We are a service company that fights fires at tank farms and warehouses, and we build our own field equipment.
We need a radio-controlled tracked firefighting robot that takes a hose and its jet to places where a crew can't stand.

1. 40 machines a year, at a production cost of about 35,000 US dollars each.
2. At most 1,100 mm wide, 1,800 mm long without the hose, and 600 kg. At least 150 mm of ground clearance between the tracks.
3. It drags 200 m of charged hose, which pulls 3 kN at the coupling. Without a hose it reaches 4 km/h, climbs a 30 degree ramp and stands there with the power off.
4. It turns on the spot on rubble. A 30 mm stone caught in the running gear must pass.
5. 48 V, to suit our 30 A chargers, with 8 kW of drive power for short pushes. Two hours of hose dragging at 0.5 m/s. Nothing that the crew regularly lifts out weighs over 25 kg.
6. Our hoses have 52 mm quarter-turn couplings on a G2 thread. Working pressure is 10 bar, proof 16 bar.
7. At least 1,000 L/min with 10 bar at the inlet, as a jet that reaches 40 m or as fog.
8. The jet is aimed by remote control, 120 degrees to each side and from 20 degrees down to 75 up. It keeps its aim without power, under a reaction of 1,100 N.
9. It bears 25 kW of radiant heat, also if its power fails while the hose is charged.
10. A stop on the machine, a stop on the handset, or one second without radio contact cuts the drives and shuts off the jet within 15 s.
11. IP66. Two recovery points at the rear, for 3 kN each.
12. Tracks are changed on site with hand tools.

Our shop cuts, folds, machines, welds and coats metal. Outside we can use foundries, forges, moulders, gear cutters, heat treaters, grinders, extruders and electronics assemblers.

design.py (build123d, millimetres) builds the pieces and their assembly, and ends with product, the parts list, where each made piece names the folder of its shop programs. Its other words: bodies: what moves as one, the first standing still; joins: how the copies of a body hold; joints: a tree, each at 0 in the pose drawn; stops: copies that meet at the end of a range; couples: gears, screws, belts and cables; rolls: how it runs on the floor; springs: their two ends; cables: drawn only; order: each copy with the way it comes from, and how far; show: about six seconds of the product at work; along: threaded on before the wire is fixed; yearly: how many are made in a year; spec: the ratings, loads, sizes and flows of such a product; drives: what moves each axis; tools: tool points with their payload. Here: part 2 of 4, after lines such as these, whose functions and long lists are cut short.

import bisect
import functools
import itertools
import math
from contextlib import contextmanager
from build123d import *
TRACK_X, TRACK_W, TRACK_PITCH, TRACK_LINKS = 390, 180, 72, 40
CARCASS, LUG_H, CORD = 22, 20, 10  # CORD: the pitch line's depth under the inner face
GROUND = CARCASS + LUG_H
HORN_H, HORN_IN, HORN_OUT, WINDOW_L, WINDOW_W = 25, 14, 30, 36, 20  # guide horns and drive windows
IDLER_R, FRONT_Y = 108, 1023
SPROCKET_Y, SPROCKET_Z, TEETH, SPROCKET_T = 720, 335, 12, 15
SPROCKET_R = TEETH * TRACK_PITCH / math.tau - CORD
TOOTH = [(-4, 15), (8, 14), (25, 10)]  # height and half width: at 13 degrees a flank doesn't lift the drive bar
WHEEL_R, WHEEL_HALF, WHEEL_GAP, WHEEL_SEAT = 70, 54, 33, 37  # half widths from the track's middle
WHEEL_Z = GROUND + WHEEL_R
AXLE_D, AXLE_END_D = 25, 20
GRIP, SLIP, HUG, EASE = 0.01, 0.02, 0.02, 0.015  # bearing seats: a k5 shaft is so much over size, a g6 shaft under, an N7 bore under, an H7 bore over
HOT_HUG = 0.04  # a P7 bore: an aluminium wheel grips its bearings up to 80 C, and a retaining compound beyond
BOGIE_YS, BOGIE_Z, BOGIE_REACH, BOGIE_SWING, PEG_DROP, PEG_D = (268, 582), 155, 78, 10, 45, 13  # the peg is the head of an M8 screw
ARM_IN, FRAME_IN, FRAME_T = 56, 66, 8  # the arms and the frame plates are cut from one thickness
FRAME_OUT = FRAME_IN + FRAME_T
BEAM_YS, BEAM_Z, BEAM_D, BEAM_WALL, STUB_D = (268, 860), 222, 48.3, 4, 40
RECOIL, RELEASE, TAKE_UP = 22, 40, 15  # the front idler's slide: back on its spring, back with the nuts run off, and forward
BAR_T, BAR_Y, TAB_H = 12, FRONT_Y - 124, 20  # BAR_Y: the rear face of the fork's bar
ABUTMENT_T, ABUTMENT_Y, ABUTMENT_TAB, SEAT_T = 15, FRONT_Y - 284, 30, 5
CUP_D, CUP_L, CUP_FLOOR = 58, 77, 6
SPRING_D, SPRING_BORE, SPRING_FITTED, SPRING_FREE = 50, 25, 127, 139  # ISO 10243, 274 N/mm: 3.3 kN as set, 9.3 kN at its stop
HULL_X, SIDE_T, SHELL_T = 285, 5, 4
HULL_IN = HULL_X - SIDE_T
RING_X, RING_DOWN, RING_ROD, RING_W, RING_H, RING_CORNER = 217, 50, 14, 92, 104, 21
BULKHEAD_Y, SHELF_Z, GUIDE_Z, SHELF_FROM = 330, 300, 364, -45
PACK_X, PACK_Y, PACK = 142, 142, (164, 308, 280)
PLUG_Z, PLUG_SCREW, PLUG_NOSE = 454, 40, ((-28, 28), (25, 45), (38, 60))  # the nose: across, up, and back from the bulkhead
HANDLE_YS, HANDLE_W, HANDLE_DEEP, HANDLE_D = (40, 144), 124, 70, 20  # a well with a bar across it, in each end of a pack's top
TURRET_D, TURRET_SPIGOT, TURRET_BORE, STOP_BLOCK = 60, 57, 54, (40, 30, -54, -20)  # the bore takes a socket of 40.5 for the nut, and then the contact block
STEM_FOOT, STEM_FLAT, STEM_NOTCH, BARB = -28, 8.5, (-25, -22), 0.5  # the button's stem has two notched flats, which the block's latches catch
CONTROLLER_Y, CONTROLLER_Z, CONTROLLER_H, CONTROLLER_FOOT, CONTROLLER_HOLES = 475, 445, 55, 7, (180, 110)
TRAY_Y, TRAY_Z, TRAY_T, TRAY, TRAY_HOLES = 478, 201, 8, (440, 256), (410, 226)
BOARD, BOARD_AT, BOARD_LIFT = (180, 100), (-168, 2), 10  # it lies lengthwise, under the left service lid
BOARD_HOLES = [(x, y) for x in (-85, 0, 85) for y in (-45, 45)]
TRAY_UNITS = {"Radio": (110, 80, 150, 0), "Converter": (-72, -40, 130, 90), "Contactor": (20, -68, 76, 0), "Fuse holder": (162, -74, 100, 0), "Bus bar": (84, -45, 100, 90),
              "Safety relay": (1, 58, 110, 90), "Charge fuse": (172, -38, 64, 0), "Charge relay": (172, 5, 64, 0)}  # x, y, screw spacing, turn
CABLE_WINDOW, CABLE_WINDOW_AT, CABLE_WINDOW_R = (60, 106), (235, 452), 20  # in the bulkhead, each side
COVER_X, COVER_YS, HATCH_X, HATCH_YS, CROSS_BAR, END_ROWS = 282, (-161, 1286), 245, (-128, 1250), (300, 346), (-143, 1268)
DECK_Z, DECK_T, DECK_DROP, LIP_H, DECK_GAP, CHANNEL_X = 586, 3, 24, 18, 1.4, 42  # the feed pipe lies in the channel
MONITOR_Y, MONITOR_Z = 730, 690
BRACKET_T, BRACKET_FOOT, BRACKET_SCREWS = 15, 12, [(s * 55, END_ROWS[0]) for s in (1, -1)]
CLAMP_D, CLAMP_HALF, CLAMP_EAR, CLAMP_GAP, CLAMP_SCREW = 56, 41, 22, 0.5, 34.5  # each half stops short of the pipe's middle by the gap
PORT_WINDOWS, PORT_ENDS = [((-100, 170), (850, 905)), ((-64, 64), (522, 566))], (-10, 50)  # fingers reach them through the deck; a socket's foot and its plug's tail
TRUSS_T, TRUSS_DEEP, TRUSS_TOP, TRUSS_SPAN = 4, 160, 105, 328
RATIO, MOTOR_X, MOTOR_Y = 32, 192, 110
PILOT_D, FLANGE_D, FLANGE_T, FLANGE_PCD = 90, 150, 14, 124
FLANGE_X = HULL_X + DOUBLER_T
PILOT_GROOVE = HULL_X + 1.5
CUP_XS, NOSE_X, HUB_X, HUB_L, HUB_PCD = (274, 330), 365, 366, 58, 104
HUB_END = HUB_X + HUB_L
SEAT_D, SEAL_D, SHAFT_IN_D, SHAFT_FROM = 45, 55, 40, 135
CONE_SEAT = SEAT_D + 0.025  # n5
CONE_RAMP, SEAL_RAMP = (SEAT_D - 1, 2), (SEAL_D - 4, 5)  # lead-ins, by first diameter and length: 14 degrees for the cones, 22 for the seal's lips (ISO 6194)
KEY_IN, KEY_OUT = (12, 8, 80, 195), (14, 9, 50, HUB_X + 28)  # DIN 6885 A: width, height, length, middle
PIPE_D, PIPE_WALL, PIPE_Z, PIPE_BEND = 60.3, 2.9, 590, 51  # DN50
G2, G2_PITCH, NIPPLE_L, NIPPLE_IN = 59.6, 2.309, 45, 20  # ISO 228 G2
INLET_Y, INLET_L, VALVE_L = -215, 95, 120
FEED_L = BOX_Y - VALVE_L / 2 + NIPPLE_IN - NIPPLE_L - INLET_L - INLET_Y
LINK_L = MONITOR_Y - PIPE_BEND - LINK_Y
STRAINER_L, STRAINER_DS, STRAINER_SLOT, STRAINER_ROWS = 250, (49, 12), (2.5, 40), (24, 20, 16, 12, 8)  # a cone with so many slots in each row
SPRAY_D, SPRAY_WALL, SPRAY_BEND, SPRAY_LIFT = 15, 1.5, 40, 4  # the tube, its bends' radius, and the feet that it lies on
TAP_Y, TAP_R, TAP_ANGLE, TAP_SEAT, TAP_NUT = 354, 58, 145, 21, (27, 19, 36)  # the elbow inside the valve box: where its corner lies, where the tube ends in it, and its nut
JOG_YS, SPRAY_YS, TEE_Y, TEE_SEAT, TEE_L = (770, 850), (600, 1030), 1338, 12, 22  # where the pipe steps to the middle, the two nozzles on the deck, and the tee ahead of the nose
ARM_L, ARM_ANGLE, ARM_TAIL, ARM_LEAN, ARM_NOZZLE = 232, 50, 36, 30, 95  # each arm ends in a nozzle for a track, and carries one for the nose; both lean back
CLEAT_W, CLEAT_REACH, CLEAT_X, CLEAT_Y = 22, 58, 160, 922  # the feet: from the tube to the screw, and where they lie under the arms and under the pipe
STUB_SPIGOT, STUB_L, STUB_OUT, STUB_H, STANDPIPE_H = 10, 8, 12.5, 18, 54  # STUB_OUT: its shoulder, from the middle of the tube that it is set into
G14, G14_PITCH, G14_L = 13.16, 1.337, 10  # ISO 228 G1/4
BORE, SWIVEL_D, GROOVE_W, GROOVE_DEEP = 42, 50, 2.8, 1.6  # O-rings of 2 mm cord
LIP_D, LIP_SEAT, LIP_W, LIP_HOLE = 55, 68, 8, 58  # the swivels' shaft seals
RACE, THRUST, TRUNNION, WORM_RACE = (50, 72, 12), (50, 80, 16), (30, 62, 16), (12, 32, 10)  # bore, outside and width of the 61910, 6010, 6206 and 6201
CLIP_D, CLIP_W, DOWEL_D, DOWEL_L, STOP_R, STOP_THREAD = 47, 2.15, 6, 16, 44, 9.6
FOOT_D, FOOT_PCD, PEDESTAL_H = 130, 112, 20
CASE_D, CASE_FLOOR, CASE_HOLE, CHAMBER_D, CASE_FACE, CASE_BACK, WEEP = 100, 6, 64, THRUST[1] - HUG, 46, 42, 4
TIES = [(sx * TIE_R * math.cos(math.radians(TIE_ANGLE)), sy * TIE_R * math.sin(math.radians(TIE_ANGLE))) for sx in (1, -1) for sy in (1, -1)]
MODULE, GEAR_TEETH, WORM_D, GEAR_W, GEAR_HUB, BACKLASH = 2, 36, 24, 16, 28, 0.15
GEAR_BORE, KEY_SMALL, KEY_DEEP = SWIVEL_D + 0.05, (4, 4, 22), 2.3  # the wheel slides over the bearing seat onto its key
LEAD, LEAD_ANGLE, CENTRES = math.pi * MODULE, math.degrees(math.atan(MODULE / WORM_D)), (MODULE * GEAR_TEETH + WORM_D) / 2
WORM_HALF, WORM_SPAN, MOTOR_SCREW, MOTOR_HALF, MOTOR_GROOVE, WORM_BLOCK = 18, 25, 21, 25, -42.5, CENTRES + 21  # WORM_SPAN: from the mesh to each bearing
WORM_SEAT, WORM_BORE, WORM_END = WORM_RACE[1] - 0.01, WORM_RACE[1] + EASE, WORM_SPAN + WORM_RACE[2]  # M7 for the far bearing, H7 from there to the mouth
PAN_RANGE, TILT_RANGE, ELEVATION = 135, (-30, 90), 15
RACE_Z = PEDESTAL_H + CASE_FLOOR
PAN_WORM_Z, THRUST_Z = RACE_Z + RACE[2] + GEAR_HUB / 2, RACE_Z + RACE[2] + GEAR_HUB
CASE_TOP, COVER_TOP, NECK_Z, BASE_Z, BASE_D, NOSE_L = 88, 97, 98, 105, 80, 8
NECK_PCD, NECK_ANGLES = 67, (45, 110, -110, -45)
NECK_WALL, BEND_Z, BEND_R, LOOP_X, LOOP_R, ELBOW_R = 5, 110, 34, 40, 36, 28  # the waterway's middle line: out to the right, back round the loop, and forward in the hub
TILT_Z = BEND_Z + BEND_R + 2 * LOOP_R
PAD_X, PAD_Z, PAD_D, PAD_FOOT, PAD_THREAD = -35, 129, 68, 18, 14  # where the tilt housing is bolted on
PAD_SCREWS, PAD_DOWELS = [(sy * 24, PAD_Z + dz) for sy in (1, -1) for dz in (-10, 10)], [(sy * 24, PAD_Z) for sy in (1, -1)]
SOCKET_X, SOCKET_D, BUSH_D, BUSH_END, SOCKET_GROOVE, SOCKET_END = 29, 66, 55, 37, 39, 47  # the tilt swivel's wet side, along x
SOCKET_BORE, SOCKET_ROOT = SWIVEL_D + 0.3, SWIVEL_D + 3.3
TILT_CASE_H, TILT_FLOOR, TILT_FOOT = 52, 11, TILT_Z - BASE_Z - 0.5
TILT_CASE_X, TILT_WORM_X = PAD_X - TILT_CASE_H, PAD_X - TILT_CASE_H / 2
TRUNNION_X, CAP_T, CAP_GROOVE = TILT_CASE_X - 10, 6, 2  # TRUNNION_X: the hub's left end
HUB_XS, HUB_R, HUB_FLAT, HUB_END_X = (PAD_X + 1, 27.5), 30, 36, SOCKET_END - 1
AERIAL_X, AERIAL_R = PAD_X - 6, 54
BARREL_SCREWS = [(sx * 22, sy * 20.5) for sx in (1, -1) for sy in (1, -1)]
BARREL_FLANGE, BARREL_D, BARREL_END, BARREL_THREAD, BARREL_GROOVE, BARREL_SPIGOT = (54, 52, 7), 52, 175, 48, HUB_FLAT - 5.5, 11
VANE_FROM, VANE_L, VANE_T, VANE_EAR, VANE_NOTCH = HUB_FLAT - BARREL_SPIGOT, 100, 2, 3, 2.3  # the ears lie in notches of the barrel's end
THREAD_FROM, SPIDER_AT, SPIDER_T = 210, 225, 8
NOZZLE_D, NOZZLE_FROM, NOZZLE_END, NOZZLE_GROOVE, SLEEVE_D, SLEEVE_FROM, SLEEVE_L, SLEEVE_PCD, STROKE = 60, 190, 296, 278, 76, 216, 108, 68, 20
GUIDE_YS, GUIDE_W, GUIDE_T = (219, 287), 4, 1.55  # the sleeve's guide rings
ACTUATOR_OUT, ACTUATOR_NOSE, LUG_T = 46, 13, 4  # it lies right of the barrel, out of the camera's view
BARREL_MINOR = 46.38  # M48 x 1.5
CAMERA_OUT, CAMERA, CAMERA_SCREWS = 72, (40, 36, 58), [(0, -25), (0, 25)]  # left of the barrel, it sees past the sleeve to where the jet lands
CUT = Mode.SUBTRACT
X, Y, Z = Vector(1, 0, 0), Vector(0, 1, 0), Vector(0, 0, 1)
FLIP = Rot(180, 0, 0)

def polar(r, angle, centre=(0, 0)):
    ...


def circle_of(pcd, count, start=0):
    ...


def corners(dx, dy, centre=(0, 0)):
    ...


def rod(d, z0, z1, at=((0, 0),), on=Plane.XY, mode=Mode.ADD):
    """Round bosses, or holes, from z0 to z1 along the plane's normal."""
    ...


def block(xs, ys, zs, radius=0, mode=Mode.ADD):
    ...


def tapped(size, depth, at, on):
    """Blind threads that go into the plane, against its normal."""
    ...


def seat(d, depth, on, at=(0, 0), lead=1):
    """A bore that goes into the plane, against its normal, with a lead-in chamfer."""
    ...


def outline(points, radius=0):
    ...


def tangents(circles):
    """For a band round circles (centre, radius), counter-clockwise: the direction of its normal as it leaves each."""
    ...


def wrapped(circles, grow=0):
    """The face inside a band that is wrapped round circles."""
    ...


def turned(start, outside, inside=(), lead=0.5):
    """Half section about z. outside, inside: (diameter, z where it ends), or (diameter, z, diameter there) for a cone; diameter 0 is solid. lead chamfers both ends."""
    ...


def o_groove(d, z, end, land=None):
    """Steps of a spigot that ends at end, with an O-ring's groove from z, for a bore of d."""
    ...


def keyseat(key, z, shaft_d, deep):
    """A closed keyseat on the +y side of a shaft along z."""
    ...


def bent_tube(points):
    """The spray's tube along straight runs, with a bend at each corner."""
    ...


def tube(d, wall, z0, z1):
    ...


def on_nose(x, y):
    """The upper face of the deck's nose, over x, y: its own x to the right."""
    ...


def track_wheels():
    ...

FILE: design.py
def spool(r, hub_d):
    """Two treads that straddle the guide horns, with seats for two 6205 bearings. These go in with a retaining compound that holds to 180 C; the tight seat takes 0.02 of their C4 play."""
    with BuildPart() as wheel:
        revolve(turned(-WHEEL_HALF, [(2 * r, -WHEEL_GAP), (hub_d, WHEEL_GAP), (2 * r, WHEEL_HALF)], [(52 - HOT_HUG, -WHEEL_SEAT), (46, WHEEL_SEAT), (52 - HOT_HUG, WHEEL_HALF)], 1), Axis.Z)
    return wheel.part


def make_idler():
    return spool(IDLER_R, 102)


def make_road_wheel():
    return spool(WHEEL_R, 70)


def make_bogie_arm():  # the slot's ends stop the bogie
    low, clear = WHEEL_Z - BOGIE_Z, 0.5
    swing = BOGIE_SWING - math.degrees(clear / PEG_DROP) + 0.1
    with BuildPart() as arm:
        with BuildSketch():
            add(wrapped([((-BOGIE_REACH, low), 21), ((BOGIE_REACH, low), 21), ((0, 0), 28)]))
            SlotArc(Edge.make_circle(PEG_DROP, start_angle=270 - swing, end_angle=270 + swing), PEG_D + 2 * clear, mode=CUT)
        extrude(amount=FRAME_T)
        rod(30, 0, FRAME_T, mode=CUT)
        rod(AXLE_END_D + 0.3, 0, FRAME_T, [(-BOGIE_REACH, low), (BOGIE_REACH, low)], mode=CUT)
    return arm.part


def make_bogie_bush():
    end = FRAME_IN - 0.5
    with BuildPart() as bush:
        revolve(turned(ARM_IN, [(30.06, ARM_IN + FRAME_T), (38, end)], [(AXLE_D + 0.15, end)], 0.3), Axis.Z)
    return bush.part


def make_fork_arm():
    back = BAR_Y - FRONT_Y
    with BuildPart() as arm:
        with BuildSketch():
            add(wrapped([((0, 0), 26), ((back - 6, 20), 6), ((back - 6, -20), 6)]))
            Circle((AXLE_D + 0.3) / 2, mode=CUT)
            with Locations((back + BAR_T / 2, 0)):
                Rectangle(BAR_T + 0.5, TAB_H + 0.5, mode=CUT)
        extrude(amount=FRAME_T)
    return arm.part


def make_fork_bar():  # its tabs pass through the arms and slide in the frame plates
    with BuildPart() as bar:
        block((-ARM_IN, ARM_IN), (-43, 43), (0, BAR_T), 12)
        block((-FRAME_OUT, FRAME_OUT), (-TAB_H / 2, TAB_H / 2), (0, BAR_T))
        rod(CUP_D + 0.3, 0, BAR_T, mode=CUT)
    return bar.part


def make_spring_cup():
    with BuildPart() as cup:
        revolve(turned(0, [(CUP_D, CUP_L)], [(SPRING_D + 1.5, CUP_L - CUP_FLOOR), (20, CUP_L)]), Axis.Z)
    return cup.part


def make_spring_seat():  # its stem guides the spring, and meets the cup's floor before the spring is overstrained
    end = SPRING_FITTED - RECOIL
    with BuildPart() as stem:
        revolve(turned(-SEAT_T, [(SPRING_D, 0), (SPRING_BORE - 1, end)], [(13.5, 88), (0, end)]), Axis.Z)
    return stem.part


def make_abutment():
    with BuildPart() as bar:
        block((0.3 - FRAME_IN, FRAME_IN - 0.3), (-38, 38), (0, ABUTMENT_T))
        block((-FRAME_OUT, FRAME_OUT), (-ABUTMENT_TAB / 2, ABUTMENT_TAB / 2), (0, ABUTMENT_T))
        block((-14, 14), (30, 50), (0, ABUTMENT_T), 4, CUT)  # the sprocket's teeth pass here
        rod(12, 0, ABUTMENT_T, mode=CUT)
    return bar.part


# ======================================================================== Track drive
def make_bearing_housing():
    inner, outer = CUP_XS
    with BuildPart() as housing:
        revolve(turned(inner, [*o_groove(PILOT_D, PILOT_GROOVE, FLANGE_X, PILOT_D - 0.05), (FLANGE_D, FLANGE_X + FLANGE_T), (96, NOSE_X)],
                       [(75 - HUG, inner + 20), (68, outer), (75 - HUG, NOSE_X)], 1), Axis.Z)  # seats for two 32009 cups and the seal
        rod(11, FLANGE_X, FLANGE_X + FLANGE_T, circle_of(FLANGE_PCD, 6, 30), mode=CUT)
    return housing.part


def ramped(ramp, start, d, end, stock=0):
    """Steps of a lead-in from start, and of the ground round that it leads to."""
    return [(ramp[0] + stock, start + ramp[1], d + stock), (d + stock, end)]


def shaft_section(stock=0):
    """stock: what is left for grinding on the bearings' seat and the seal's land. The bearings' nut runs on M45 x 1.5, the hub's on M40 x 1.5."""
    inner, outer = CUP_XS
    return turned(SHAFT_FROM, [(SHAFT_IN_D - 0.03, inner - 16), (SEAT_D, inner - 2), (SEAT_D - 2.5, inner + 2),
                               *ramped(CONE_RAMP, inner + 2, CONE_SEAT, outer + 20, stock), *ramped(SEAL_RAMP, outer + 20, SEAL_D, HUB_X, stock),
                               (SEAT_D - 0.02, HUB_END - 2), (STUB_D - 2.5, HUB_END + 1), (STUB_D, HUB_END + 11)], lead=1)


def make_drive_shaft():
    with BuildPart() as shaft:
        revolve(shaft_section(), Axis.Z)
        keyseat(KEY_IN, KEY_IN[3], SHAFT_IN_D, 5)
        keyseat(KEY_OUT, KEY_OUT[3], SEAT_D, 5.5)
    return shaft.part


def make_sprocket_hub():
    face = TRACK_X - SPROCKET_T / 2
    with BuildPart() as hub:
        revolve(turned(HUB_X, [(130, face), (76, HUB_END)], [(SEAT_D, HUB_END)], 1), Axis.Z)
        block((-KEY_OUT[0] / 2, KEY_OUT[0] / 2), (0, SEAT_D / 2 + 3.8), (HUB_X, HUB_END), mode=CUT)
        rod(10, HUB_X, face, circle_of(HUB_PCD, 6), mode=CUT)
    return hub.part


def make_sprocket():
    root = SPROCKET_R - 0.1
    with BuildPart() as sprocket:
        with BuildSketch():
            Circle(root)
            with PolarLocations(0, TEETH):
                add(outline([(root + high, -half) for high, half in TOOTH] + [(root + high, half) for high, half in TOOTH[::-1]], 3))
            with PolarLocations(92, 6, 30):
                Circle(17, mode=CUT)
        extrude(amount=SPROCKET_T / 2, both=True)
        rod(76.3, -SPROCKET_T, SPROCKET_T, mode=CUT)
        rod(11, -SPROCKET_T, SPROCKET_T, circle_of(HUB_PCD, 6), mode=CUT)
    return sprocket.part


# ======================================================================== Electrics
def unit_screws():
    return [polar(s * apart / 2, turn, (x, y)) for x, y, apart, turn in TRAY_UNITS.values() for s in (1, -1)]


def on_board(x, y):
    """A point of the board on the tray."""
    return BOARD_AT[0] - y, BOARD_AT[1] + x


def board_screws():
    return [on_board(x, y) for x, y in BOARD_HOLES]


def make_tray():
    with BuildPart() as tray:
        block((-TRAY[0] / 2, TRAY[0] / 2), (-TRAY[1] / 2, TRAY[1] / 2), (0, TRAY_T), 10)
        for d, at in [(6.6, corners(*TRAY_HOLES)), (5, unit_screws()), (3, board_screws())]:
            rod(d, 0, TRAY_T, at, mode=CUT)
    return tray.part


def make_control_board():
    with BuildPart() as board:
        block((-BOARD[0] / 2, BOARD[0] / 2), (-BOARD[1] / 2, BOARD[1] / 2), (0, 1.6))
        rod(3.2, 0, 1.6, BOARD_HOLES, mode=CUT)
    return board.part


# ======================================================================== Feed pipe: stainless, TIG-welded
def make_feed_pipe():
    with BuildPart() as pipe:
        add(tube(PIPE_D, PIPE_WALL, 0, FEED_L))
        rod(SPRAY_D, -PIPE_D, 0, [(0, TAP_Y - INLET_Y - INLET_L)], Plane.XZ, CUT)  # for the spray's elbow
    return pipe.part


def make_link_pipe():
    return tube(PIPE_D, PIPE_WALL, 0, LINK_L)


def pipe_thread(end):
    """Steps of a relief and a male ISO 228 G2 thread."""
    return [(PIPE_D, end - NIPPLE_IN - 5), (56, end - NIPPLE_IN), (G2, end)]


def make_nipple():
    with BuildPart() as nipple:
        revolve(turned(0, pipe_thread(NIPPLE_L), [(50, NIPPLE_L)], 1), Axis.Z)
    return nipple.part


def make_inlet_nipple():  # its two collars lie against the pipe bracket
    middle, half, collar_l = INLET_Y + INLET_L - END_ROWS[0], BRACKET_T / 2 + 0.2, 6
    with BuildPart() as nipple:
        revolve(turned(0, [(PIPE_D, middle - half - collar_l), (70, middle - half), (CLAMP_D, middle + half), (70, middle + half + collar_l), *pipe_thread(INLET_L)], [(50, INLET_L)], 1), Axis.Z)
    return nipple.part


def make_riser():
    low, face = PIPE_Z + PIPE_BEND - MONITOR_Z, -TRUSS_T
    with BuildPart() as riser:
        revolve(turned(low, [(PIPE_D, face - 10), (FOOT_D, face), *o_groove(SWIVEL_D, 4, 10)], [(PIPE_D - 2 * PIPE_WALL, low + 30, BORE), (BORE, 10)]), Axis.Z)
        rod(9, face - 10, face, circle_of(FOOT_PCD, 4, 45), mode=CUT)
    return riser.part


# ======================================================================== Self-protection spray: stainless, TIG-welded
# It runs whenever the hose is charged, with the valve open or shut and with or without power. 25 kW of radiant heat warm its water by 6 K.
def on_deck(on):
    """A plane of the deck, in the robot's coordinates."""
    return Pos(0, 0, DECK_Z - DECK_T) * on.location


def spray_tee():
    """The middle of the tee: its y runs down the deck's nose."""
    return on_deck(on_nose(0, TEE_Y)) * Pos(0, 0, SPRAY_LIFT + SPRAY_D / 2)


def spray_line():
    """Out of the valve box, under the truss, over to the middle, and down the deck's nose between the front lids."""
    (x, z), low, tee = polar(TAP_R, TAP_ANGLE, (0, PIPE_Z)), DECK_Z + SPRAY_LIFT + SPRAY_D / 2, Plane(spray_tee())
    brow = tee.origin + tee.y_dir * (low - tee.origin.Z) / tee.y_dir.Z
    return [Vector(x, TAP_Y + TAP_SEAT, z), Vector(x, JOG_YS[0], z), Vector(0, JOG_YS[1], low), brow, tee.origin - tee.y_dir * TEE_SEAT]


def spray_taps():
    """The pipe's two branches: one behind the truss for the lids and the box, one ahead of it for the plugs, the cables, the monitor's front and the deck's nose."""
    start = spray_line()[0]
    return [Plane((start.X, SPRAY_YS[0], start.Z)), Plane(spray_tee() * Pos(0, SPRAY_YS[1] - TEE_Y))]


def make_spray_pipe():
    with BuildPart() as pipe:
        add(bent_tube(spray_line()))
        for on in spray_taps():
            rod(STUB_SPIGOT, 0, SPRAY_D, on=on, mode=CUT)
    return pipe.part


def arm_line():
    """From the tee along x, and bent toward y."""
    return [Vector(TEE_SEAT, 0), Vector(ARM_L, 0), Vector(polar(ARM_TAIL, ARM_ANGLE, (ARM_L, 0)))]


def arm_tap():
    return Plane((ARM_NOZZLE, 0, 0), z_dir=Y)


def make_spray_arm():
    with BuildPart() as arm:
        add(bent_tube(arm_line()))
        rod(STUB_SPIGOT, 0, SPRAY_D, on=arm_tap(), mode=CUT)
    return arm.part


def nozzle_stub(high):
    with BuildPart() as stub:
        revolve(turned(-STUB_L, [(STUB_SPIGOT - 0.1, 0), (SPRAY_D, high - G14_L - 3), (11, high - G14_L), (G14, high)], [(6, high)]), Axis.Z)
    return stub.part


def make_spray_stub():
    return nozzle_stub(STUB_H)


def make_standpipe():  # lifts the rear nozzle over the valve box
    return nozzle_stub(STANDPIPE_H)


def make_spray_foot():  # its wide hole takes up what the welded pipes stray
    with BuildPart() as foot:
        block((-CLEAT_W / 2, CLEAT_W / 2), (-CLEAT_W / 2, CLEAT_REACH + SPRAY_D / 2 + 2), (0, SPRAY_LIFT), 4)
        rod(8.5, 0, SPRAY_LIFT, mode=CUT)
    return foot.part


# ======================================================================== Monitor
# Water pushes each swivel apart with 2.0 kN at 10 bar and 3.1 kN at 16: on pan a 6010 takes it (8 kN allowed), on tilt a 6206 (5.6 kN).
# The jet's load goes round with the swivel, so the outer rings of these two are tight.
# Both gear chambers are packed with grease, and shut by a lip seal, a sealed bearing and O-rings.
def make_pedestal():
    with BuildPart() as pedestal:
        revolve(turned(0, [(FOOT_D, 12), (CASE_D, PEDESTAL_H), (CASE_HOLE - 0.05, PEDESTAL_H + 2)], [(SWIVEL_D, PEDESTAL_H + 2)], 1), Axis.Z)
        rod(8, 0, 12, circle_of(FOOT_PCD, 4, 45), mode=CUT)
        rod(5.5, 0, PEDESTAL_H, TIES, mode=CUT)
        rod(9, 0, 6.5, TIES, mode=CUT)
    return pedestal.part


def case_outline(tilt=False):
    end = TILT_FOOT if tilt else WORM_BLOCK
    with BuildSketch() as plan:
        Circle(CASE_D / 2)
        with Locations((0, -CASE_FACE)):
            Rectangle(WORM_BLOCK, CASE_FACE + CASE_BACK, align=(Align.MIN, Align.MIN))
        if tilt:
            add(outline([(WORM_BLOCK, -CASE_FACE), (end, -PAD_D / 2), (end, PAD_D / 2), (WORM_BLOCK, CASE_BACK)]))  # the foot
            add(wrapped([((0, 0), CASE_D / 2), ((4 - AERIAL_R, 6), 4), ((4 - AERIAL_R, -6), 4)]))  # the aerial's seat
        fillet(plan.vertices().group_by(Axis.X)[-1], 5)
        fillet([v for v in plan.vertices() if abs(math.hypot(v.X, v.Y) - CASE_D / 2) < 0.01 and v.X > 1], 12)
    return plan.sketch.face()


def worm_bore(z):
    """The worm's far bearing is pressed into the bore's end; its near bearing and its motor's pilot slide in."""
    face = Plane.XZ.offset(CASE_FACE)
    seat(WORM_BORE, CASE_FACE + WORM_SPAN, face, (CENTRES, z))
    rod(WORM_SEAT, -CASE_FACE - WORM_END, 0, [(CENTRES, z)], face, CUT)
    rod(26, -CASE_FACE - WORM_END - 2, 0, [(CENTRES, z)], face, CUT)
    tapped(4, 10, [(CENTRES, z + s * MOTOR_SCREW) for s in (1, -1)], face)


def make_gear_housing():
    """Holds the pan bearings, the wheel and its worm. What passes the water seal runs off by the channel in its underside."""
    high = CASE_TOP - PEDESTAL_H
    race_top = CASE_FLOOR + RACE[2]
    with BuildPart() as case:
        extrude(case_outline(), high)
        seat(CASE_HOLE, CASE_FLOOR, Plane(Plane.XY.origin, z_dir=-Z), lead=0.5)
        seat(RACE[1] + EASE, RACE[2], Plane.XY.offset(race_top))
        seat(CHAMBER_D, high - race_top, Plane.XY.offset(high))
        block((-CASE_D, 0), (-WEEP / 2, WEEP / 2), (0, WEEP), mode=CUT)
        rod(5.5, 0, high, TIES, mode=CUT)
        worm_bore(PAN_WORM_Z - PEDESTAL_H)
    return case.part


def tilt_stops():
    """Two screw heads on the tilt housing, which the hub's flat top and underside meet: y, and z from the tilt axis."""
    lean = math.degrees(math.asin((HUB_R + CAP_HEADS[6][0] / 2) / STOP_R))
    return [polar(STOP_R, TILT_RANGE[0] - lean), polar(STOP_R, TILT_RANGE[1] + lean)]


def pan_stops():
    """Two dowels in the pan cover, which a third under the tilt housing's foot meets."""
    return [polar(STOP_R, s * (180 - PAN_RANGE - 2 * math.degrees(math.asin(DOWEL_D / 2 / STOP_R)))) for s in (1, -1)]


def on_case(points, z=TILT_Z):
    """Points (y, z) of the monitor on the tilt housing, whose own x points down and whose own z to the right."""
    return [(z - pz, py) for py, pz in points]


def make_tilt_housing():
    """Its foot is bolted and dowelled to the gooseneck; its floor, toward the hub, holds the lip seal."""
    right, left, foot = Plane.XY.offset(TILT_CASE_H), Plane(Plane.XY.origin, x_dir=X, z_dir=-Z), TILT_CASE_H - PAD_FOOT
    with BuildPart() as case:
        extrude(case_outline(tilt=True), TILT_CASE_H)
        block((WORM_BLOCK, TILT_Z), (-CASE_D, CASE_D), (0, foot), mode=CUT)
        seat(CHAMBER_D, TILT_CASE_H - TILT_FLOOR, left)
        rod(LIP_HOLE, 0, TILT_CASE_H, mode=CUT)
        seat(LIP_SEAT - HUG, LIP_W, right)
        worm_bore(TILT_CASE_H / 2)
        tapped(5, 11, TIES, left)
        tapped(6, STOP_THREAD, on_case(tilt_stops(), 0), right)
        rod(9, foot, TILT_CASE_H, on_case(PAD_SCREWS), mode=CUT)
        rod(DOWEL_D + 0.02, foot, TILT_CASE_H, on_case(PAD_DOWELS), mode=CUT)
        rod(DOWEL_D - HUG, -DOWEL_L / 2 - 3, 0, on=Plane((TILT_FOOT, 0, -STOP_R - TILT_CASE_X), z_dir=X), mode=CUT)
        tapped(4, 8, [(0, 0)], Plane((-AERIAL_R, 0, AERIAL_X - TILT_CASE_X), z_dir=-X))
    return case.part


def worm_groove():
    """The groove's root radius, its width there, and its flanks' angle."""
    return WORM_D / 2 - 1.25 * MODULE, LEAD / 2 + BACKLASH - 2.5 * MODULE * math.tan(math.radians(20)), 20


def worm_blank(stock=0):
    """stock: what is left for grinding on the journals. The far end slides into its bearing."""
    journal, tip = WORM_RACE[0] + stock, WORM_D + 2 * MODULE
    return turned(-CASE_FACE - 30, [(7.97, -WORM_END), (journal + GRIP, -WORM_SPAN), (16, -WORM_HALF - 2), (16, 2 - WORM_HALF, tip), (tip, WORM_HALF - 2), (tip, WORM_HALF + 2, 16),
                                    (16, WORM_SPAN), (journal - GRIP, WORM_END)])


def make_worm():
    """One start, right-handed, case-hardened; at a lead angle under 5 degrees it holds the aim by itself.
    At the peak of 40 N m it presses the throated wheel with 290 MPa, where the bronze bears 425."""
    root, width, flank = worm_groove()
    top, start = WORM_D / 2 + MODULE + 0.5, -4 * LEAD
    spread = (top - root) * math.tan(math.radians(flank))
    section = Plane.XZ * outline([(root, start - width / 2), (top, start - width / 2 - spread), (top, start + width / 2 + spread), (root, start + width / 2)])
    turn = Solid.sweep(section, Edge.make_helix(LEAD, LEAD, WORM_D / 2, center=(0, 0, start)), is_frenet=True)
    with BuildPart() as worm:
        revolve(worm_blank(), Axis.Z)
        for k in range(8):
            add(Pos(0, 0, k * LEAD) * turn, mode=CUT)
        block((-5, 5), (3, 5), (-CASE_FACE - 30, -CASE_FACE + 1), mode=CUT)  # the motor drives by this flat
    return worm.part


def make_pan_cover():  # its spigot holds the 6010 down against the water
    start = THRUST_Z + THRUST[2] + 0.1
    with BuildPart() as cover:
        revolve(turned(start, [*o_groove(THRUST[1], start + 1.7, CASE_TOP, THRUST[1] - 0.05), (CASE_D, COVER_TOP)], [(71, start + 1.5), (LIP_HOLE, COVER_TOP - LIP_W), (LIP_SEAT - HUG, COVER_TOP)]), Axis.Z)
        rod(5, CASE_TOP, COVER_TOP, TIES, mode=CUT)
        rod(DOWEL_D - HUG, CASE_TOP, COVER_TOP, pan_stops(), mode=CUT)
    return cover.part


def neck_screws():
    return [polar(NECK_PCD / 2, angle) for angle in NECK_ANGLES]


def lip_land(shoulder, end):
    """Steps from a shoulder: a ramp that opens the lip seal, and the land that it runs on."""
    return [(LIP_D - 2, shoulder + 2, LIP_D), (LIP_D, end)]


def make_pan_spigot():  # the undercut at its flange lets the countersink in
    with BuildPart() as spigot:
        revolve(turned(11, [*o_groove(SWIVEL_D, 14, RACE_Z - CLIP_W, SWIVEL_D - 0.3), (CLIP_D, RACE_Z), (SWIVEL_D + GRIP, THRUST_Z + THRUST[2]), *lip_land(THRUST_Z + THRUST[2], NECK_Z - 1.1),
                            (LIP_D - 1.5, NECK_Z), (BASE_D, BASE_Z), *o_groove(SWIVEL_D, BASE_Z + 3, BASE_Z + NOSE_L)], [(BORE, BASE_Z + NOSE_L)]), Axis.Z)
        keyseat(KEY_SMALL, PAN_WORM_Z, SWIVEL_D, KEY_DEEP)
        with Locations(*[Pos(x, y, NECK_Z) * FLIP for x, y in neck_screws()]):
            CounterSinkHole(2.75, 5.6, BASE_Z - NECK_Z, 90)
    return spigot.part


def gooseneck_way(d, before=0, after=0):
    """The gooseneck's waterway, d across, run on past its two mouths."""
    low = BEND_Z + BEND_R
    with BuildPart() as way:
        with BuildLine(Plane.XZ) as path:
            Line((0, BASE_Z - before), (0, BEND_Z))
            CenterArc((BEND_R, BEND_Z), BEND_R, 180, -90)
            Line((BEND_R, low), (LOOP_X, low))
            CenterArc((LOOP_X, low + LOOP_R), LOOP_R, -90, 180)
            Line((LOOP_X, TILT_Z), (SOCKET_X - after, TILT_Z))
        with BuildSketch(Plane.XY.offset(BASE_Z - before)):
            Circle(d / 2)
        sweep(path=path.wire())
    return way.part

def gooseneck_body(stock=0):
    """The casting's outside; stock: what is left on its three machined faces."""
    along_x = lambda z: Plane((0, 0, z), x_dir=Y, z_dir=X)
    with BuildPart() as body:
        add(gooseneck_way(BORE + 2 * NECK_WALL))
        for on, start, steps in ((along_x(TILT_Z), SOCKET_X - stock, [(SOCKET_D, SOCKET_END - 3), (SOCKET_D, SOCKET_END + 13, BORE)]),
                                 (Plane.XY, BASE_Z - stock, [(BASE_D, BASE_Z + 17), (BASE_D, BASE_Z + 30, BASE_D / 2)]),
                                 (along_x(PAD_Z), PAD_X - stock, [(PAD_D, PAD_X + 21), (PAD_D, 2, BORE)])):
            revolve(on.location * turned(start, steps, lead=0), Axis(on.origin, on.z_dir))
            fillet([e for e in body.edges(Select.NEW) if e.center().Z > BASE_Z + 15 and e.center().X > PAD_X + 15], 3)
        block((-BASE_D, BASE_D), (-BASE_D, BASE_D), (0, BASE_Z - stock), mode=CUT)
        block((-BASE_D, PAD_X - stock), (-BASE_D, BASE_D), (0, TILT_Z), mode=CUT)
    return body.part


def make_gooseneck():
    """Sand-cast round one core: it sweeps the water from the pan spigot to the tilt hub, and carries the tilt housing."""
    under, pad, mouth = Plane((0, 0, BASE_Z), x_dir=X, z_dir=-Z), Plane((PAD_X, 0, 0), x_dir=-Y, z_dir=-X), Plane((SOCKET_X, 0, TILT_Z), z_dir=-X)
    with BuildPart() as neck:
        add(gooseneck_body())
        add(gooseneck_way(BORE, 1, 1), mode=CUT)
        seat(SWIVEL_D, NOSE_L + 0.5, under)
        tapped(5, 10.5, neck_screws(), under)
        tapped(8, PAD_THREAD, PAD_SCREWS, pad)
        rod(DOWEL_D - HUG, -DOWEL_L / 2 - 3, 0, PAD_DOWELS, pad, CUT)
        seat(BUSH_D, BUSH_END - SOCKET_X, mouth)
        rod(SOCKET_BORE, SOCKET_X - SOCKET_END, 0, on=mouth, mode=CUT)
        rod(SOCKET_ROOT, SOCKET_X - SOCKET_GROOVE - GROOVE_W, SOCKET_X - SOCKET_GROOVE, on=mouth, mode=CUT)
    return neck.part


def make_tilt_bush():  # on the dry side of the O-ring, it takes the jet's reaction at 2 MPa, and ends the hub's float
    with BuildPart() as bush:
        revolve(turned(HUB_XS[1] + 0.3, [(BUSH_D + 0.08, BUSH_END)], [(SWIVEL_D + 0.1, BUSH_END)]), Axis.Z)
    return bush.part


def hub_blank():
    wheel, clip = TILT_WORM_X + GEAR_HUB / 2, TILT_WORM_X - GEAR_HUB / 2
    journal = TRUNNION_X + TRUNNION[2]
    return turned(TRUNNION_X, [(TRUNNION[0] - SLIP, journal), (38, journal + 1), (SWIVEL_D - 0.3, clip - CLIP_W), (CLIP_D, clip), (SWIVEL_D + GRIP, wheel), *lip_land(wheel, HUB_XS[0]), (2 * HUB_R, HUB_XS[1]),
                               (SWIVEL_D - 0.05, HUB_END_X)], lead=1)


def hub_way(past=1):
    """The hub's waterway, run on past its two mouths."""
    with BuildPart() as way:
        with BuildLine(Plane.YZ) as path:
            Line((0, HUB_END_X + past), (0, ELBOW_R))
            CenterArc((ELBOW_R, ELBOW_R), ELBOW_R, 180, 90)
            Line((ELBOW_R, 0), (HUB_FLAT + past, 0))
        with BuildSketch(Plane.XY.offset(HUB_END_X + past)):
            Circle(BORE / 2)
        sweep(path=path.wire())
    return way.part


def make_tilt_hub():
    """Sand-cast round one core. Along its z (the monitor's x): the trunnion with the worm wheel, the elbow, and the spigot that runs in the gooseneck.
    The barrel leaves along +y, in line with the pan axis; -x is up."""
    flat = Plane((0, HUB_FLAT, 0), x_dir=Z, z_dir=Y)
    with BuildPart() as hub:
        revolve(hub_blank(), Axis.Z)
        block((-HUB_R, HUB_R), (0, HUB_FLAT), HUB_XS)
        add(hub_way(), mode=CUT)
        seat(BARREL_THREAD, BARREL_SPIGOT + 0.2, flat)
        tapped(4, 9, BARREL_SCREWS, flat)
        keyseat(KEY_SMALL, TILT_WORM_X, SWIVEL_D, KEY_DEEP)
    return hub.part


def make_tilt_cap():  # from the housing's left face outward; its shoulder takes the water's thrust from the 6206
    shoulder = TILT_CASE_X - TRUNNION_X
    with BuildPart() as cap:
        revolve(turned(shoulder - TRUNNION[2], [*o_groove(THRUST[1], -CAP_GROOVE - GROOVE_W, 0, THRUST[1] - 0.05), (CASE_D, CAP_T), (74, shoulder + 2), (74, shoulder + 6, 62)],
                       [(TRUNNION[1] - HUG, shoulder), (54, shoulder + 1.5), (0, shoulder + 6)]), Axis.Z)
        rod(5.5, 0, CAP_T, TIES, mode=CUT)
    return cap.part


def barrel_blank():  # ends in M48 x 1.5, whose relief holds an O-ring
    return turned(VANE_FROM, [*o_groove(BARREL_THREAD, BARREL_GROOVE, HUB_FLAT), (72, HUB_FLAT + BARREL_FLANGE[2]), (BARREL_D, BARREL_END),
                                      *o_groove(BARREL_THREAD, THREAD_FROM - GROOVE_W, SPIDER_AT, BARREL_THREAD)], [(BORE, SPIDER_AT)], 0.3)


def make_barrel():
    wide, high, thick = BARREL_FLANGE
    with BuildPart() as barrel:
        revolve(barrel_blank(), Axis.Z)
        block((-wide / 2, wide / 2), (-high / 2 - 0.5, high / 2 + 0.5), (0, SPIDER_AT), mode=Mode.INTERSECT)
        rod(4.5, HUB_FLAT, HUB_FLAT + thick, BARREL_SCREWS, mode=CUT)
        with Locations(*[Pos(0, 0, VANE_FROM) * Rot(0, 0, turn) for turn in (0, 90)]):
            Box(BARREL_D, VANE_NOTCH, 2 * VANE_EAR, mode=CUT)
    return barrel.part


def eared_vane(slot):
    """Two, slotted into each other, take the swirl out of the water behind the elbow. They are slipped in, and the floor of the hub's seat shuts their ears in."""
    half, ear = BORE / 2 - 0.2, BARREL_THREAD / 2 - 0.3
    with BuildPart() as vane:
        block((-half, half), (0, VANE_L), (0, VANE_T))
        block((-ear, ear), (0, VANE_EAR), (0, VANE_T))
        block((-VANE_NOTCH / 2, VANE_NOTCH / 2), slot, (0, VANE_T), mode=CUT)
    return vane.part


def make_vane():
    return eared_vane((0, VANE_L / 2 + 0.2))


def make_cross_vane():
    return eared_vane((VANE_L / 2 - 0.2, VANE_L))


def make_actuator_bracket():  # a saddle against the barrel's shoulder, narrow enough for a key to pass to the barrel's screws
    with BuildPart() as bracket:
        block((-16, 16), (0, ACTUATOR_OUT), (0, LUG_T))
        rod(32, 0, LUG_T, [(0, ACTUATOR_OUT)])
        rod(BARREL_THREAD, 0, LUG_T, mode=CUT)
        rod(16.5, 0, LUG_T, [(0, ACTUATOR_OUT)], mode=CUT)
    return bracket.part


def camera_screws():
    return [(CAMERA_OUT + x, y) for x, y in CAMERA_SCREWS]


def make_camera_bracket():  # a like saddle on the other side
    with BuildPart() as bracket:
        with BuildSketch() as plan:
            Rectangle(CAMERA_OUT, 32, align=(Align.MIN, Align.CENTER))
            with Locations((CAMERA_OUT, 0)):
                Rectangle(28, 64)
            fillet([v for v in plan.vertices() if v.X > 1], 6)
        extrude(amount=LUG_T)
        rod(BARREL_THREAD, 0, LUG_T, mode=CUT)
        rod(14, 0, LUG_T, [(CAMERA_OUT, 0)], mode=CUT)  # for the camera's cable
        rod(4, 0, LUG_T, camera_screws(), mode=CUT)
    return bracket.part


def nozzle_section(thread_d):
    mouth, land = BARREL_THREAD + 0.1, NOZZLE_D - 0.4
    rear, front = [[(land, y), (NOZZLE_D - 2 * GUIDE_T, y + GUIDE_W + 0.2)] for y in GUIDE_YS]
    return turned(NOZZLE_FROM, [*rear, *o_groove(NOZZLE_D - 0.2, NOZZLE_GROOVE, GUIDE_YS[1], land)[:-1], *front, (land, NOZZLE_END)],
                  [(mouth, THREAD_FROM), (mouth, THREAD_FROM + (mouth - thread_d) / 2, thread_d), (thread_d, SPIDER_AT + 1.5), (BARREL_MINOR, SPIDER_AT + SPIDER_T), (BORE, NOZZLE_END - 5), (BORE, NOZZLE_END, 48)], 1)


def make_nozzle_body():  # its guide rings lie 68 apart: pushed 46 off the axis, the sleeve would jam only at a friction of 0.7
    with BuildPart() as body:
        revolve(nozzle_section(BARREL_THREAD), Axis.Z)
    return body.part


def make_spider():  # the nozzle body clamps it on the barrel's end
    with BuildPart() as spider:
        with BuildSketch():
            with PolarLocations(0, 3, 90):
                Rectangle(22.6, 8, align=(Align.MIN, Align.CENTER))
            Circle(8.5)
        extrude(amount=SPIDER_T)
        rod(6.6, 0, SPIDER_T, mode=CUT)
    return spider.part


def make_baffle():  # leaves a ring gap of 620 mm2: 1,250 L/min at 6 bar, which is 8.5 bar at the inlet
    start = SPIDER_AT + SPIDER_T
    with BuildPart() as baffle:
        revolve(turned(start, [(14, NOZZLE_END - 10), (14, NOZZLE_END + 7, 50), (50, NOZZLE_END + 11)]), Axis.Z)
        tapped(6, 14, [(0, 0)], Plane((0, 0, start), z_dir=(0, 0, -1)))
    return baffle.part


def make_nozzle_sleeve():  # forward it shapes a jet; drawn back it lets the water fan out as fog
    end = SLEEVE_FROM + SLEEVE_L
    with BuildPart() as sleeve:
        revolve(turned(SLEEVE_FROM, [(SLEEVE_D, end)], [(NOZZLE_D + 0.1, end - 5), (NOZZLE_D + 0.1, end, 68)], 1), Axis.Z)
        tapped(4, 8, circle_of(SLEEVE_PCD, 3, 30), Plane((0, 0, SLEEVE_FROM), x_dir=(-1, 0, 0), z_dir=(0, 0, -1)))
    return sleeve.part


def make_sleeve_lug():
    with BuildPart() as lug:
        extrude(wrapped([((0, 0), SLEEVE_D / 2 + 2), ((0, ACTUATOR_OUT), 10)]), LUG_T)
        rod(NOZZLE_D + 0.5, 0, LUG_T, mode=CUT)
        rod(4.5, 0, LUG_T, circle_of(SLEEVE_PCD, 3, 30), mode=CUT)
        rod(6.6, 0, LUG_T, [(0, ACTUATOR_OUT)], mode=CUT)
    return lug.part


# ======================================================================== Bought parts, to their catalogue sizes
HEXAGONS = {3: 5.5, 6: 10, 8: 13, 10: 16, 12: 18, 16: 24, 22: 30}  # across flats
CAP_HEADS = {4: (7, 3), 5: (8.5, 4), 6: (10, 5), 8: (13, 6), 10: (16, 8)}  # head, key
BUTTON_HEADS = {3: (5.6, 2), 4: (7.6, 2.5), 6: (10.5, 4), 8: (14, 5)}


def hexagon(flats, z0, z1, mode=Mode.ADD):
    with BuildSketch(Plane.XY.offset(z0)) as plan:
        RegularPolygon(flats / 2, 6, major_radius=False)
    extrude(plan.sketch, z1 - z0, mode=mode)


def screw(standard, d, length):
    with BuildPart() as fastener:
        rod(d, -length, 0)
        if standard == "ISO4762":
            rod(CAP_HEADS[d][0], 0, d)
            hexagon(CAP_HEADS[d][1], 0.45 * d, d, CUT)
        elif standard == "ISO7380":
            head, key = BUTTON_HEADS[d]
            revolve(turned(0, [(head, 0.11 * d), (head, 0.35 * d, 0.82 * head), (0.82 * head, 0.55 * d, 0.45 * head)], lead=0), Axis.Z)
            hexagon(key, 0.2 * d, d, CUT)
        elif standard == "ISO10642":
            revolve(turned(-0.62 * d, [(d, 0, 2.24 * d)], lead=0), Axis.Z)
            hexagon(0.6 * d, -0.4 * d, 0, CUT)
        elif standard == "DIN6921":
            rod(2.2 * d, 0, 0.2 * d)
            hexagon(HEXAGONS[d] - 2, 0, 0.95 * d)
        else:
            hexagon(HEXAGONS[d], 0, {10: 6.4, 12: 7.5}[d])
    return fastener.part


def nut(d, high):
    with BuildPart() as fastener:
        hexagon(HEXAGONS[d], 0, high)
        rod(d, 0, high, mode=CUT)
    return fastener.part


def pillar(d, high, stud, deep):
    with BuildPart() as spacer:
        hexagon(HEXAGONS[d], 0, high)
        rod(d, -stud, 0)
        rod(d, high - deep, high, mode=CUT)
    return spacer.part


def ring(bore, outside, z0, z1, lead=0.5):
    return spun(z0, [(outside, z1)], [(bore, z1)], lead)


def outer_ring(bore, between, outside, wide):
    """With the balls and the seals, which lie a little below its faces."""
    lip = outside - between + bore
    return spun(0, [(outside, wide)], [(lip, 0.5), (between + 0.2, wide - 0.5), (lip, wide)], 0.3)


def make_circlip():
    with BuildPart() as clip:
        rod(56, -2, 0, [(0, 0.9)])
        block((-9, 9), (-31, -24), (-2, 0), 3)
        rod(60.8, -2, 0, mode=Mode.INTERSECT)
        rod(CLIP_D, -2, 0, mode=CUT)
        rod(2.5, -2, 0, [(-5, -26.5), (5, -26.5)], mode=CUT)
        block((-1.5, 1.5), (-32, 0), (-2, 0), mode=CUT)
    return clip.part


def o_ring(bore):
    with BuildPart() as seal:
        Torus(bore / 2 + 1, 1)
    return seal.part


def key(size):
    """DIN 6885 A, lying along z with its underside on y = 0."""
    with BuildPart() as feather:
        with BuildSketch(Plane((0, 0, 0), x_dir=(0, 0, 1), z_dir=(0, 1, 0))):
            SlotOverall(size[2], size[0])
        extrude(amount=size[1])
    return feather.part


def spun(start, outside, inside=(), lead=0):
    with BuildPart() as part:
        revolve(turned(start, outside, inside, lead), Axis.Z)
    return part.part


def make_towing_ring():
    x, r, low = RING_W / 2, RING_CORNER, RING_W / 2 - RING_H
    with BuildPart() as ring:
        with BuildLine() as path:
            Line((r - x, 0), (x - r, 0))
            CenterArc((x - r, -r), r, 90, -90)
            Line((x, -r), (x, low))
            CenterArc((0, low), x, 0, -180)
            Line((-x, low), (-x, -r))
            CenterArc((r - x, -r), r, 180, -90)
        with BuildSketch(Plane.YZ.offset(r - x)):
            Circle(RING_ROD / 2)
        sweep(path=path.wire())
    return ring.part


def make_clinch_nut():
    return spun(-0.9, [(8.7, 0), (11, 4)], [(6, 4)])


def make_worm_wheel():
    pitch_r = MODULE * GEAR_TEETH / 2
    base, root, tip = pitch_r * math.cos(math.radians(20)), pitch_r - 1.25 * MODULE, pitch_r + 1.4 * MODULE
    involute = lambda r: math.tan(math.acos(min(1, base / r))) - math.acos(min(1, base / r))
    half = lambda r: math.degrees((LEAD / 2 - BACKLASH) / 2 / pitch_r + involute(pitch_r) - involute(r))
    twist = math.degrees(GEAR_W * math.tan(math.radians(LEAD_ANGLE)) / pitch_r)
    with BuildSketch() as section:
        with BuildLine():
            for k in range(GEAR_TEETH):
                at = k * 360 / GEAR_TEETH - twist / 2
                for s in (-1, 1):
                    ThreePointArc(*[polar(r, at + s * half(r)) for r in (root - 0.5, pitch_r, tip)])
                Line(polar(tip, at - half(tip)), polar(tip, at + half(tip)))
                Line(polar(root - 0.5, at + half(root)), polar(root - 0.5, at + 360 / GEAR_TEETH - half(root)))
        make_face()
    with BuildPart() as rim:
        rod(2 * tip, -GEAR_W / 2, GEAR_W / 2)
        Torus(CENTRES, CENTRES - root, mode=CUT)
    with BuildPart() as wheel:
        add(Solid.extrude_linear_with_rotation(Pos(0, 0, -GEAR_W / 2) * section.sketch.face(), (0, 0, 0), (0, 0, GEAR_W), twist))
        Torus(CENTRES, WORM_D / 2 - MODULE, mode=CUT)
        add(rim.part)
        rod(SWIVEL_D + 2, -GEAR_HUB / 2, GEAR_HUB / 2, mode=CUT)
        revolve(turned(-GEAR_HUB / 2, [(59, GEAR_HUB / 2)], [(GEAR_BORE, GEAR_HUB / 2)]), Axis.Z)
        block((-KEY_SMALL[0] / 2, KEY_SMALL[0] / 2), (0, SWIVEL_D / 2 + 1.9), (-GEAR_HUB / 2, GEAR_HUB / 2), mode=CUT)
    return wheel.part


def make_socket():
    with BuildPart() as socket:
        revolve(turned(PORT_ENDS[0], [(16, 0), (12, 15)], lead=0), Axis.Z)
        hexagon(18, 0, 5)
    return socket.part


def blanking_plug(d, t):
    return spun(-t - 2, [(d - 1, -t, d + 2), (d, 0), (d + 5, 2, d + 1)])


def track_places(phase):
    """A plane at each link along the track's inner face, from the top of the sprocket: x along the track, y outward."""
    wheels = track_wheels()
    angles, runs = tangents(wheels), []
    for k, (centre, r) in enumerate(wheels):
        after, after_r = wheels[(k + 1) % 3]
        a, b = polar(r, angles[k], centre), polar(after_r, angles[k], after)
        runs += [(math.radians((angles[k] - angles[k - 1]) % 360) * (r + CORD), centre, r, angles[k - 1]), (math.dist(a, b), a, 0, angles[k])]
    whole = sum(run[0] for run in runs)
    top = sum(run[0] for run in runs[:4]) + math.radians((90 - angles[1]) % 360) * (SPROCKET_R + CORD)
    for link in range(TRACK_LINKS):
        s = (top + (link + phase) * whole / TRACK_LINKS) % whole
        for length, point, r, angle in runs:
            if s <= length:
                break
            s -= length
        if r:
            angle += math.degrees(s / (r + CORD))
        yield Pos(*(polar(r, angle, point) if r else polar(s, angle + 90, point))) * Rot(0, 0, angle - 90)


def make_track():
    """Rubber on steel cord: paired cross lugs outside, guide horns inside, and a window for each sprocket tooth."""
    half = TRACK_W / 2
    with BuildPart() as link:
        for s in (1, -1):
            loft([Plane.XY.offset(s * z) * outline([(x - 21, CARCASS - 5), (x + 21, CARCASS - 5), (x + 13, high), (x - 13, high)])
                  for z, x, high in ((7, 0, GROUND), (half - 30, 0, GROUND), (half - 1, 5, GROUND - 4))], ruled=True)
            extrude(Plane.XY.offset(s * HORN_IN) * outline([(-15, 4), (15, 4), (7, -HORN_H), (-7, -HORN_H)]), HORN_OUT - HORN_IN, dir=(0, 0, s))
    with BuildPart() as track:
        extrude(wrapped(track_wheels(), CARCASS), half, both=True)
        rear, (front, r), top = track_wheels()
        extrude(wrapped([rear, ((front[0] - 0.4, front[1]), r), top]), half, both=True, mode=CUT)  # the sprung idler presses into the rubber
        with Locations(*track_places(0.5)):
            add(link.solids())
        with Locations(*[place * Pos(0, CARCASS / 2) for place in track_places(0)]):
            Box(WINDOW_L, CARCASS + 8, WINDOW_W, mode=CUT)
        split(bisect_by=Plane.XZ, keep=Keep.BOTTOM)  # the floor flattens the lugs' corners
    return track.part


def along_motor(y):
    """A plane across the drive motor's axis, y ahead of the sprocket."""
    return Plane((0, y, MOTOR_X), x_dir=(1, 0, 0), z_dir=(0, 1, 0))


def make_reducer_case():
    with BuildPart() as case:
        block((-98, 98), (-95, MOTOR_Y - 14), (130, 262), 30)
        block((-80, 80), (MOTOR_Y - 16, MOTOR_Y), (MOTOR_X - 80, MOTOR_X + 80))
        rod(FLANGE_D, 262, HULL_IN)
        for d, z0, z1 in [(60.2, 130, 256), (166, 143, 246), (70, 255, HULL_IN), (PILOT_D, CUP_XS[0] - 1, HULL_IN)]:
            rod(d, z0, z1, mode=CUT)
        rod(45.2, 60, MOTOR_Y, on=along_motor(0), mode=CUT)
        rod(54.2, 89.8, 100.2, on=along_motor(0), mode=CUT)
        rod(10, 260, HULL_IN, circle_of(FLANGE_PCD, 6, 30), mode=CUT)
        rod(10, -16, 0, corners(132, 132), along_motor(MOTOR_Y), CUT)
    return case.part


def make_reducer_output():
    with BuildPart() as output:
        revolve(turned(130, [(60, 143.2), (150, 168), (70, 245.8), (60, 254)], [(SHAFT_IN_D, 254)]), Axis.Z)
        block((-KEY_IN[0] / 2, KEY_IN[0] / 2), (0, SHAFT_IN_D / 2 + 3.3), (130, 254), mode=CUT)
    return output.part


def make_reducer_input():
    with BuildPart() as pinion:
        rod(45, 40, MOTOR_Y - 1, on=along_motor(0))
        rod(54, 90, 100, on=along_motor(0))
        rod(24, 58, MOTOR_Y, on=along_motor(0), mode=CUT)
        block((0, 15.3), (58, MOTOR_Y), (MOTOR_X - 4, MOTOR_X + 4), mode=CUT)
    return pinion.part


def make_drive_motor():
    on = along_motor(MOTOR_Y)
    with BuildPart() as motor:
        block((-80, 80), (MOTOR_Y, MOTOR_Y + 12), (MOTOR_X - 80, MOTOR_X + 80))
        rod(146, 12, 180, on=on)
        for k in range(9):
            rod(156, 30 + 16 * k, 37 + 16 * k, on=on)
        rod(126, 180, 238, on=on)  # the brake
        rod(13, 238, 246, [(-45, 0), (45, 0)], on)  # its two release screws
        block((-35, 35), (MOTOR_Y + 60, MOTOR_Y + 150), (MOTOR_X - 105, MOTOR_X - 60), 6)  # terminals
        rod(24.2, 0, 230, on=on, mode=CUT)
        rod(82, 24.8, 165.2, on=on, mode=CUT)
        rod(11, 0, 12, corners(132, 132), on, CUT)
    return motor.part


def make_drive_rotor():
    on = along_motor(MOTOR_Y)
    with BuildPart() as rotor:
        rod(24, -50, 228, on=on)
        rod(80, 25, 165, on=on)
        block((0, 15), (MOTOR_Y - 45, MOTOR_Y - 5), (MOTOR_X - 4, MOTOR_X + 4))  # its key
    return rotor.part


def make_motor_controller():
    with BuildPart() as controller:
        block((-100, 100), (-65, 65), (0, CONTROLLER_FOOT), 5)
        block((-78, 78), (-62, 62), (0, CONTROLLER_H), 8)
        rod(5.5, 0, CONTROLLER_FOOT, corners(*CONTROLLER_HOLES), mode=CUT)
    return controller.part


def make_pack():
    x, y, z = PACK[0] / 2, PACK[1] / 2, PACK[2]
    xs, (low, high), backs = PLUG_NOSE
    with BuildPart() as pack:
        block((-x, x), (-y, y), (0, z), 8)
        chamfer(pack.edges().group_by(Axis.Z)[0], 5)  # it finds its guide
        block((-38, 38), (y - 36, y), (0, PLUG_Z - SHELF_Z + low + 2), mode=CUT)  # a channel for the plug
        block(xs, [BULKHEAD_Y - PACK_Y - back for back in backs], (0, PLUG_Z - SHELF_Z + high + 1), mode=CUT)  # its socket
        for s in (1, -1):
            block((-HANDLE_W / 2, HANDLE_W / 2), [s * wall for wall in HANDLE_YS], (z - HANDLE_DEEP, z), 10, CUT)
            rod(HANDLE_D, -x + 4, x - 4, [(s * sum(HANDLE_YS) / 2, z - HANDLE_D / 2 - 1)], Plane.YZ)
    return pack.part


def make_pack_plug():
    """On the bulkhead; the pack meets it as it is lowered."""
    with BuildPart() as plug:
        block((-PLUG_SCREW - 8, PLUG_SCREW + 8), (-30, 30), (0, 4), 4)
        block((-32, 32), (-25, 25), (0, 62), 4)
        block(*PLUG_NOSE)
        rod(4.5, 0, 4, [(-PLUG_SCREW, 0), (PLUG_SCREW, 0)], mode=CUT)
    return plug.part


def tray_unit(name, deep, high, studs=0):
    apart = TRAY_UNITS[name][2]
    with BuildPart() as unit:
        block((-apart / 2 - 8, apart / 2 + 8), (-deep / 2, deep / 2), (0, 4), 3)
        block((9 - apart / 2, apart / 2 - 9), (-deep / 2, deep / 2), (0, high), 3)
        rod(5.5, 0, 4, [(-apart / 2, 0), (apart / 2, 0)], mode=CUT)
        if studs:
            rod(10, high, high + 14, [(-studs / 2, 0), (studs / 2, 0)])
    return unit.part


def make_edge_trim():
    (wide, high), wall, lip = CABLE_WINDOW, 1.5, 5
    with BuildPart() as trim:
        for grow, zs, mode in ((lip, (-wall, 0), Mode.ADD), (0, (0, SHELL_T), Mode.ADD), (lip, (SHELL_T, SHELL_T + wall), Mode.ADD), (-wall, (-wall, SHELL_T + wall), CUT)):
            block((-wide / 2 - grow, wide / 2 + grow), (-high / 2 - grow, high / 2 + grow), zs, CABLE_WINDOW_R + grow, mode)
    return trim.part


def make_isolator():
    with BuildPart() as switch:
        block((-32, 32), (-22, 22), (-45, 0), 6)
        rod(22, 0, 18)
        block((-9, 9), (-4, 4), (18, 48), 3)  # its key
    return switch.part


def make_valve():
    on = Plane.XZ
    with BuildPart() as valve:
        rod(70, -VALVE_L / 2, VALVE_L / 2, on=on)
        rod(80, -34, 34, on=on)
        rod(36, 0, 48)
        block((-46, 46), (-58, 58), (48, 98), 14)
        rod(48, -VALVE_L / 2, VALVE_L / 2, on=on, mode=CUT)
        for s in (1, -1):
            rod(G2, s * (VALVE_L / 2 - NIPPLE_IN - 1), s * VALVE_L / 2, on=on, mode=CUT)
        Sphere(36.1, mode=CUT)
        rod(14.2, 0, 80, mode=CUT)
    return valve.part


def make_valve_ball():
    with BuildPart() as ball:
        Sphere(36, rotation=(0, 90, 0))
        rod(14, 30, 79)
        rod(48, -40, 40, on=Plane.YZ, mode=CUT)
    return ball.part


def bend(d, wall, r, angle):
    """A butt-weld fitting about z, from +x on."""
    with BuildPart() as fitting:
        with BuildSketch(Plane.XZ):
            with Locations((r, 0)):
                Circle(d / 2)
                Circle(d / 2 - wall, mode=CUT)
        revolve(axis=Axis.Z, revolution_arc=angle)
    return fitting.part


def make_strainer():
    """Its slots pass 8,000 mm2, over three times the pipe's bore, and nothing that could lodge in the nozzle's gap of 4.4 or a spray nozzle's 3.
    The inlet coupling clamps its rim, which carries the coupling's gasket; unscrewed, it draws out to be emptied."""
    (mouth, tip), (wide, long), pitch = STRAINER_DS, STRAINER_SLOT, (STRAINER_L - 10) / len(STRAINER_ROWS)
    with BuildPart() as cone:
        revolve(turned(-1, [(G2 - 2.6, 0), (mouth, STRAINER_L, tip)], [(mouth - 2, 0), (mouth - 2, STRAINER_L - 1, tip - 2), (0, STRAINER_L)], 0), Axis.Z)
        for row, count in enumerate(STRAINER_ROWS):
            z = 5 + (row + 0.5) * pitch
            with Locations((0, 0, z)), PolarLocations((mouth + (tip - mouth) * z / STRAINER_L) / 2, count):
                Box(7, wide, long, mode=CUT)
    return cone.part


def make_spray_elbow():
    """The tube leaves along z; the leg that is welded points to -y."""
    (flats, start, end), leg, bore = TAP_NUT, TAP_R - PIPE_D / 2 + PIPE_WALL + 1, SPRAY_D - 2 * SPRAY_WALL
    with BuildPart() as elbow:
        Box(19, 19, 19)
        rod(SPRAY_D - 0.1, 0, leg, on=Plane.XZ)
        rod(18, 0, start)
        hexagon(flats, start, end)
        rod(bore - 1, -bore / 2, leg, on=Plane.XZ, mode=CUT)
        rod(bore, -bore / 2, end, mode=CUT)
        rod(SPRAY_D, TAP_SEAT, end, mode=CUT)
    return elbow.part


def make_spray_tee():
    ports, bore = [Plane((0, 0, 0), z_dir=way) for way in (X, -X, -Y)], SPRAY_D - 2 * SPRAY_WALL
    with BuildPart() as tee:
        Box(22, 22, 22)
        for on in ports:
            rod(21, 0, TEE_L, on=on)
        for on, d in zip(ports, (bore, bore, bore - 1)):
            rod(d, 0, TEE_L, on=on, mode=CUT)
            rod(SPRAY_D + 0.1, TEE_SEAT, TEE_L, on=on, mode=CUT)
    return tee.part


def make_stop_button():
    with BuildPart() as mushroom:
        revolve(turned(STEM_FOOT, [(20, -18), (22, 0), (30, 14), (40, 22), (40, 28, 28)], lead=0), Axis.Z)
        for s in (1, -1):
            block((s * STEM_FLAT, s * 11), (-11, 11), (STEM_FOOT, STOP_BLOCK[3] + 1), mode=CUT)
            block((s * (STEM_FLAT - BARB), s * 11), (-11, 11), STEM_NOTCH, mode=CUT)
    return mushroom.part


def make_stop_block():
    """It is clipped on the button's stem once the nut is tight."""
    (wide, deep, low, high), face, (under, over) = STOP_BLOCK, STEM_FLAT + 0.05, STEM_NOTCH
    with BuildPart() as contacts:
        block((-wide / 2, wide / 2), (-deep / 2, deep / 2), (low, high), 2)
        block((-face, face), (-10.1, 10.1), (STEM_FOOT, high), mode=CUT)
        for s in (1, -1):
            block((s * (face - 1), s * (face + 3)), (-3, 3), (high - 20, high), mode=CUT)
            latch = [(face, high - 20), (face + 1.2, high - 20), (face + 1.2, high), (face, high), (face, over - 0.1), (face - BARB, under + 1), (face - BARB, under + 0.1), (face, under + 0.1)]
            extrude(Plane.XZ * outline([(s * x, z) for x, z in latch]), 2, both=True)
    return contacts.part


def make_inlet_coupling():
    with BuildPart() as half:
        revolve(turned(-NIPPLE_IN, [(70, 6), (84, 28)], [(G2, 1), (45, 28)], 1.5), Axis.Z)
    return half.part
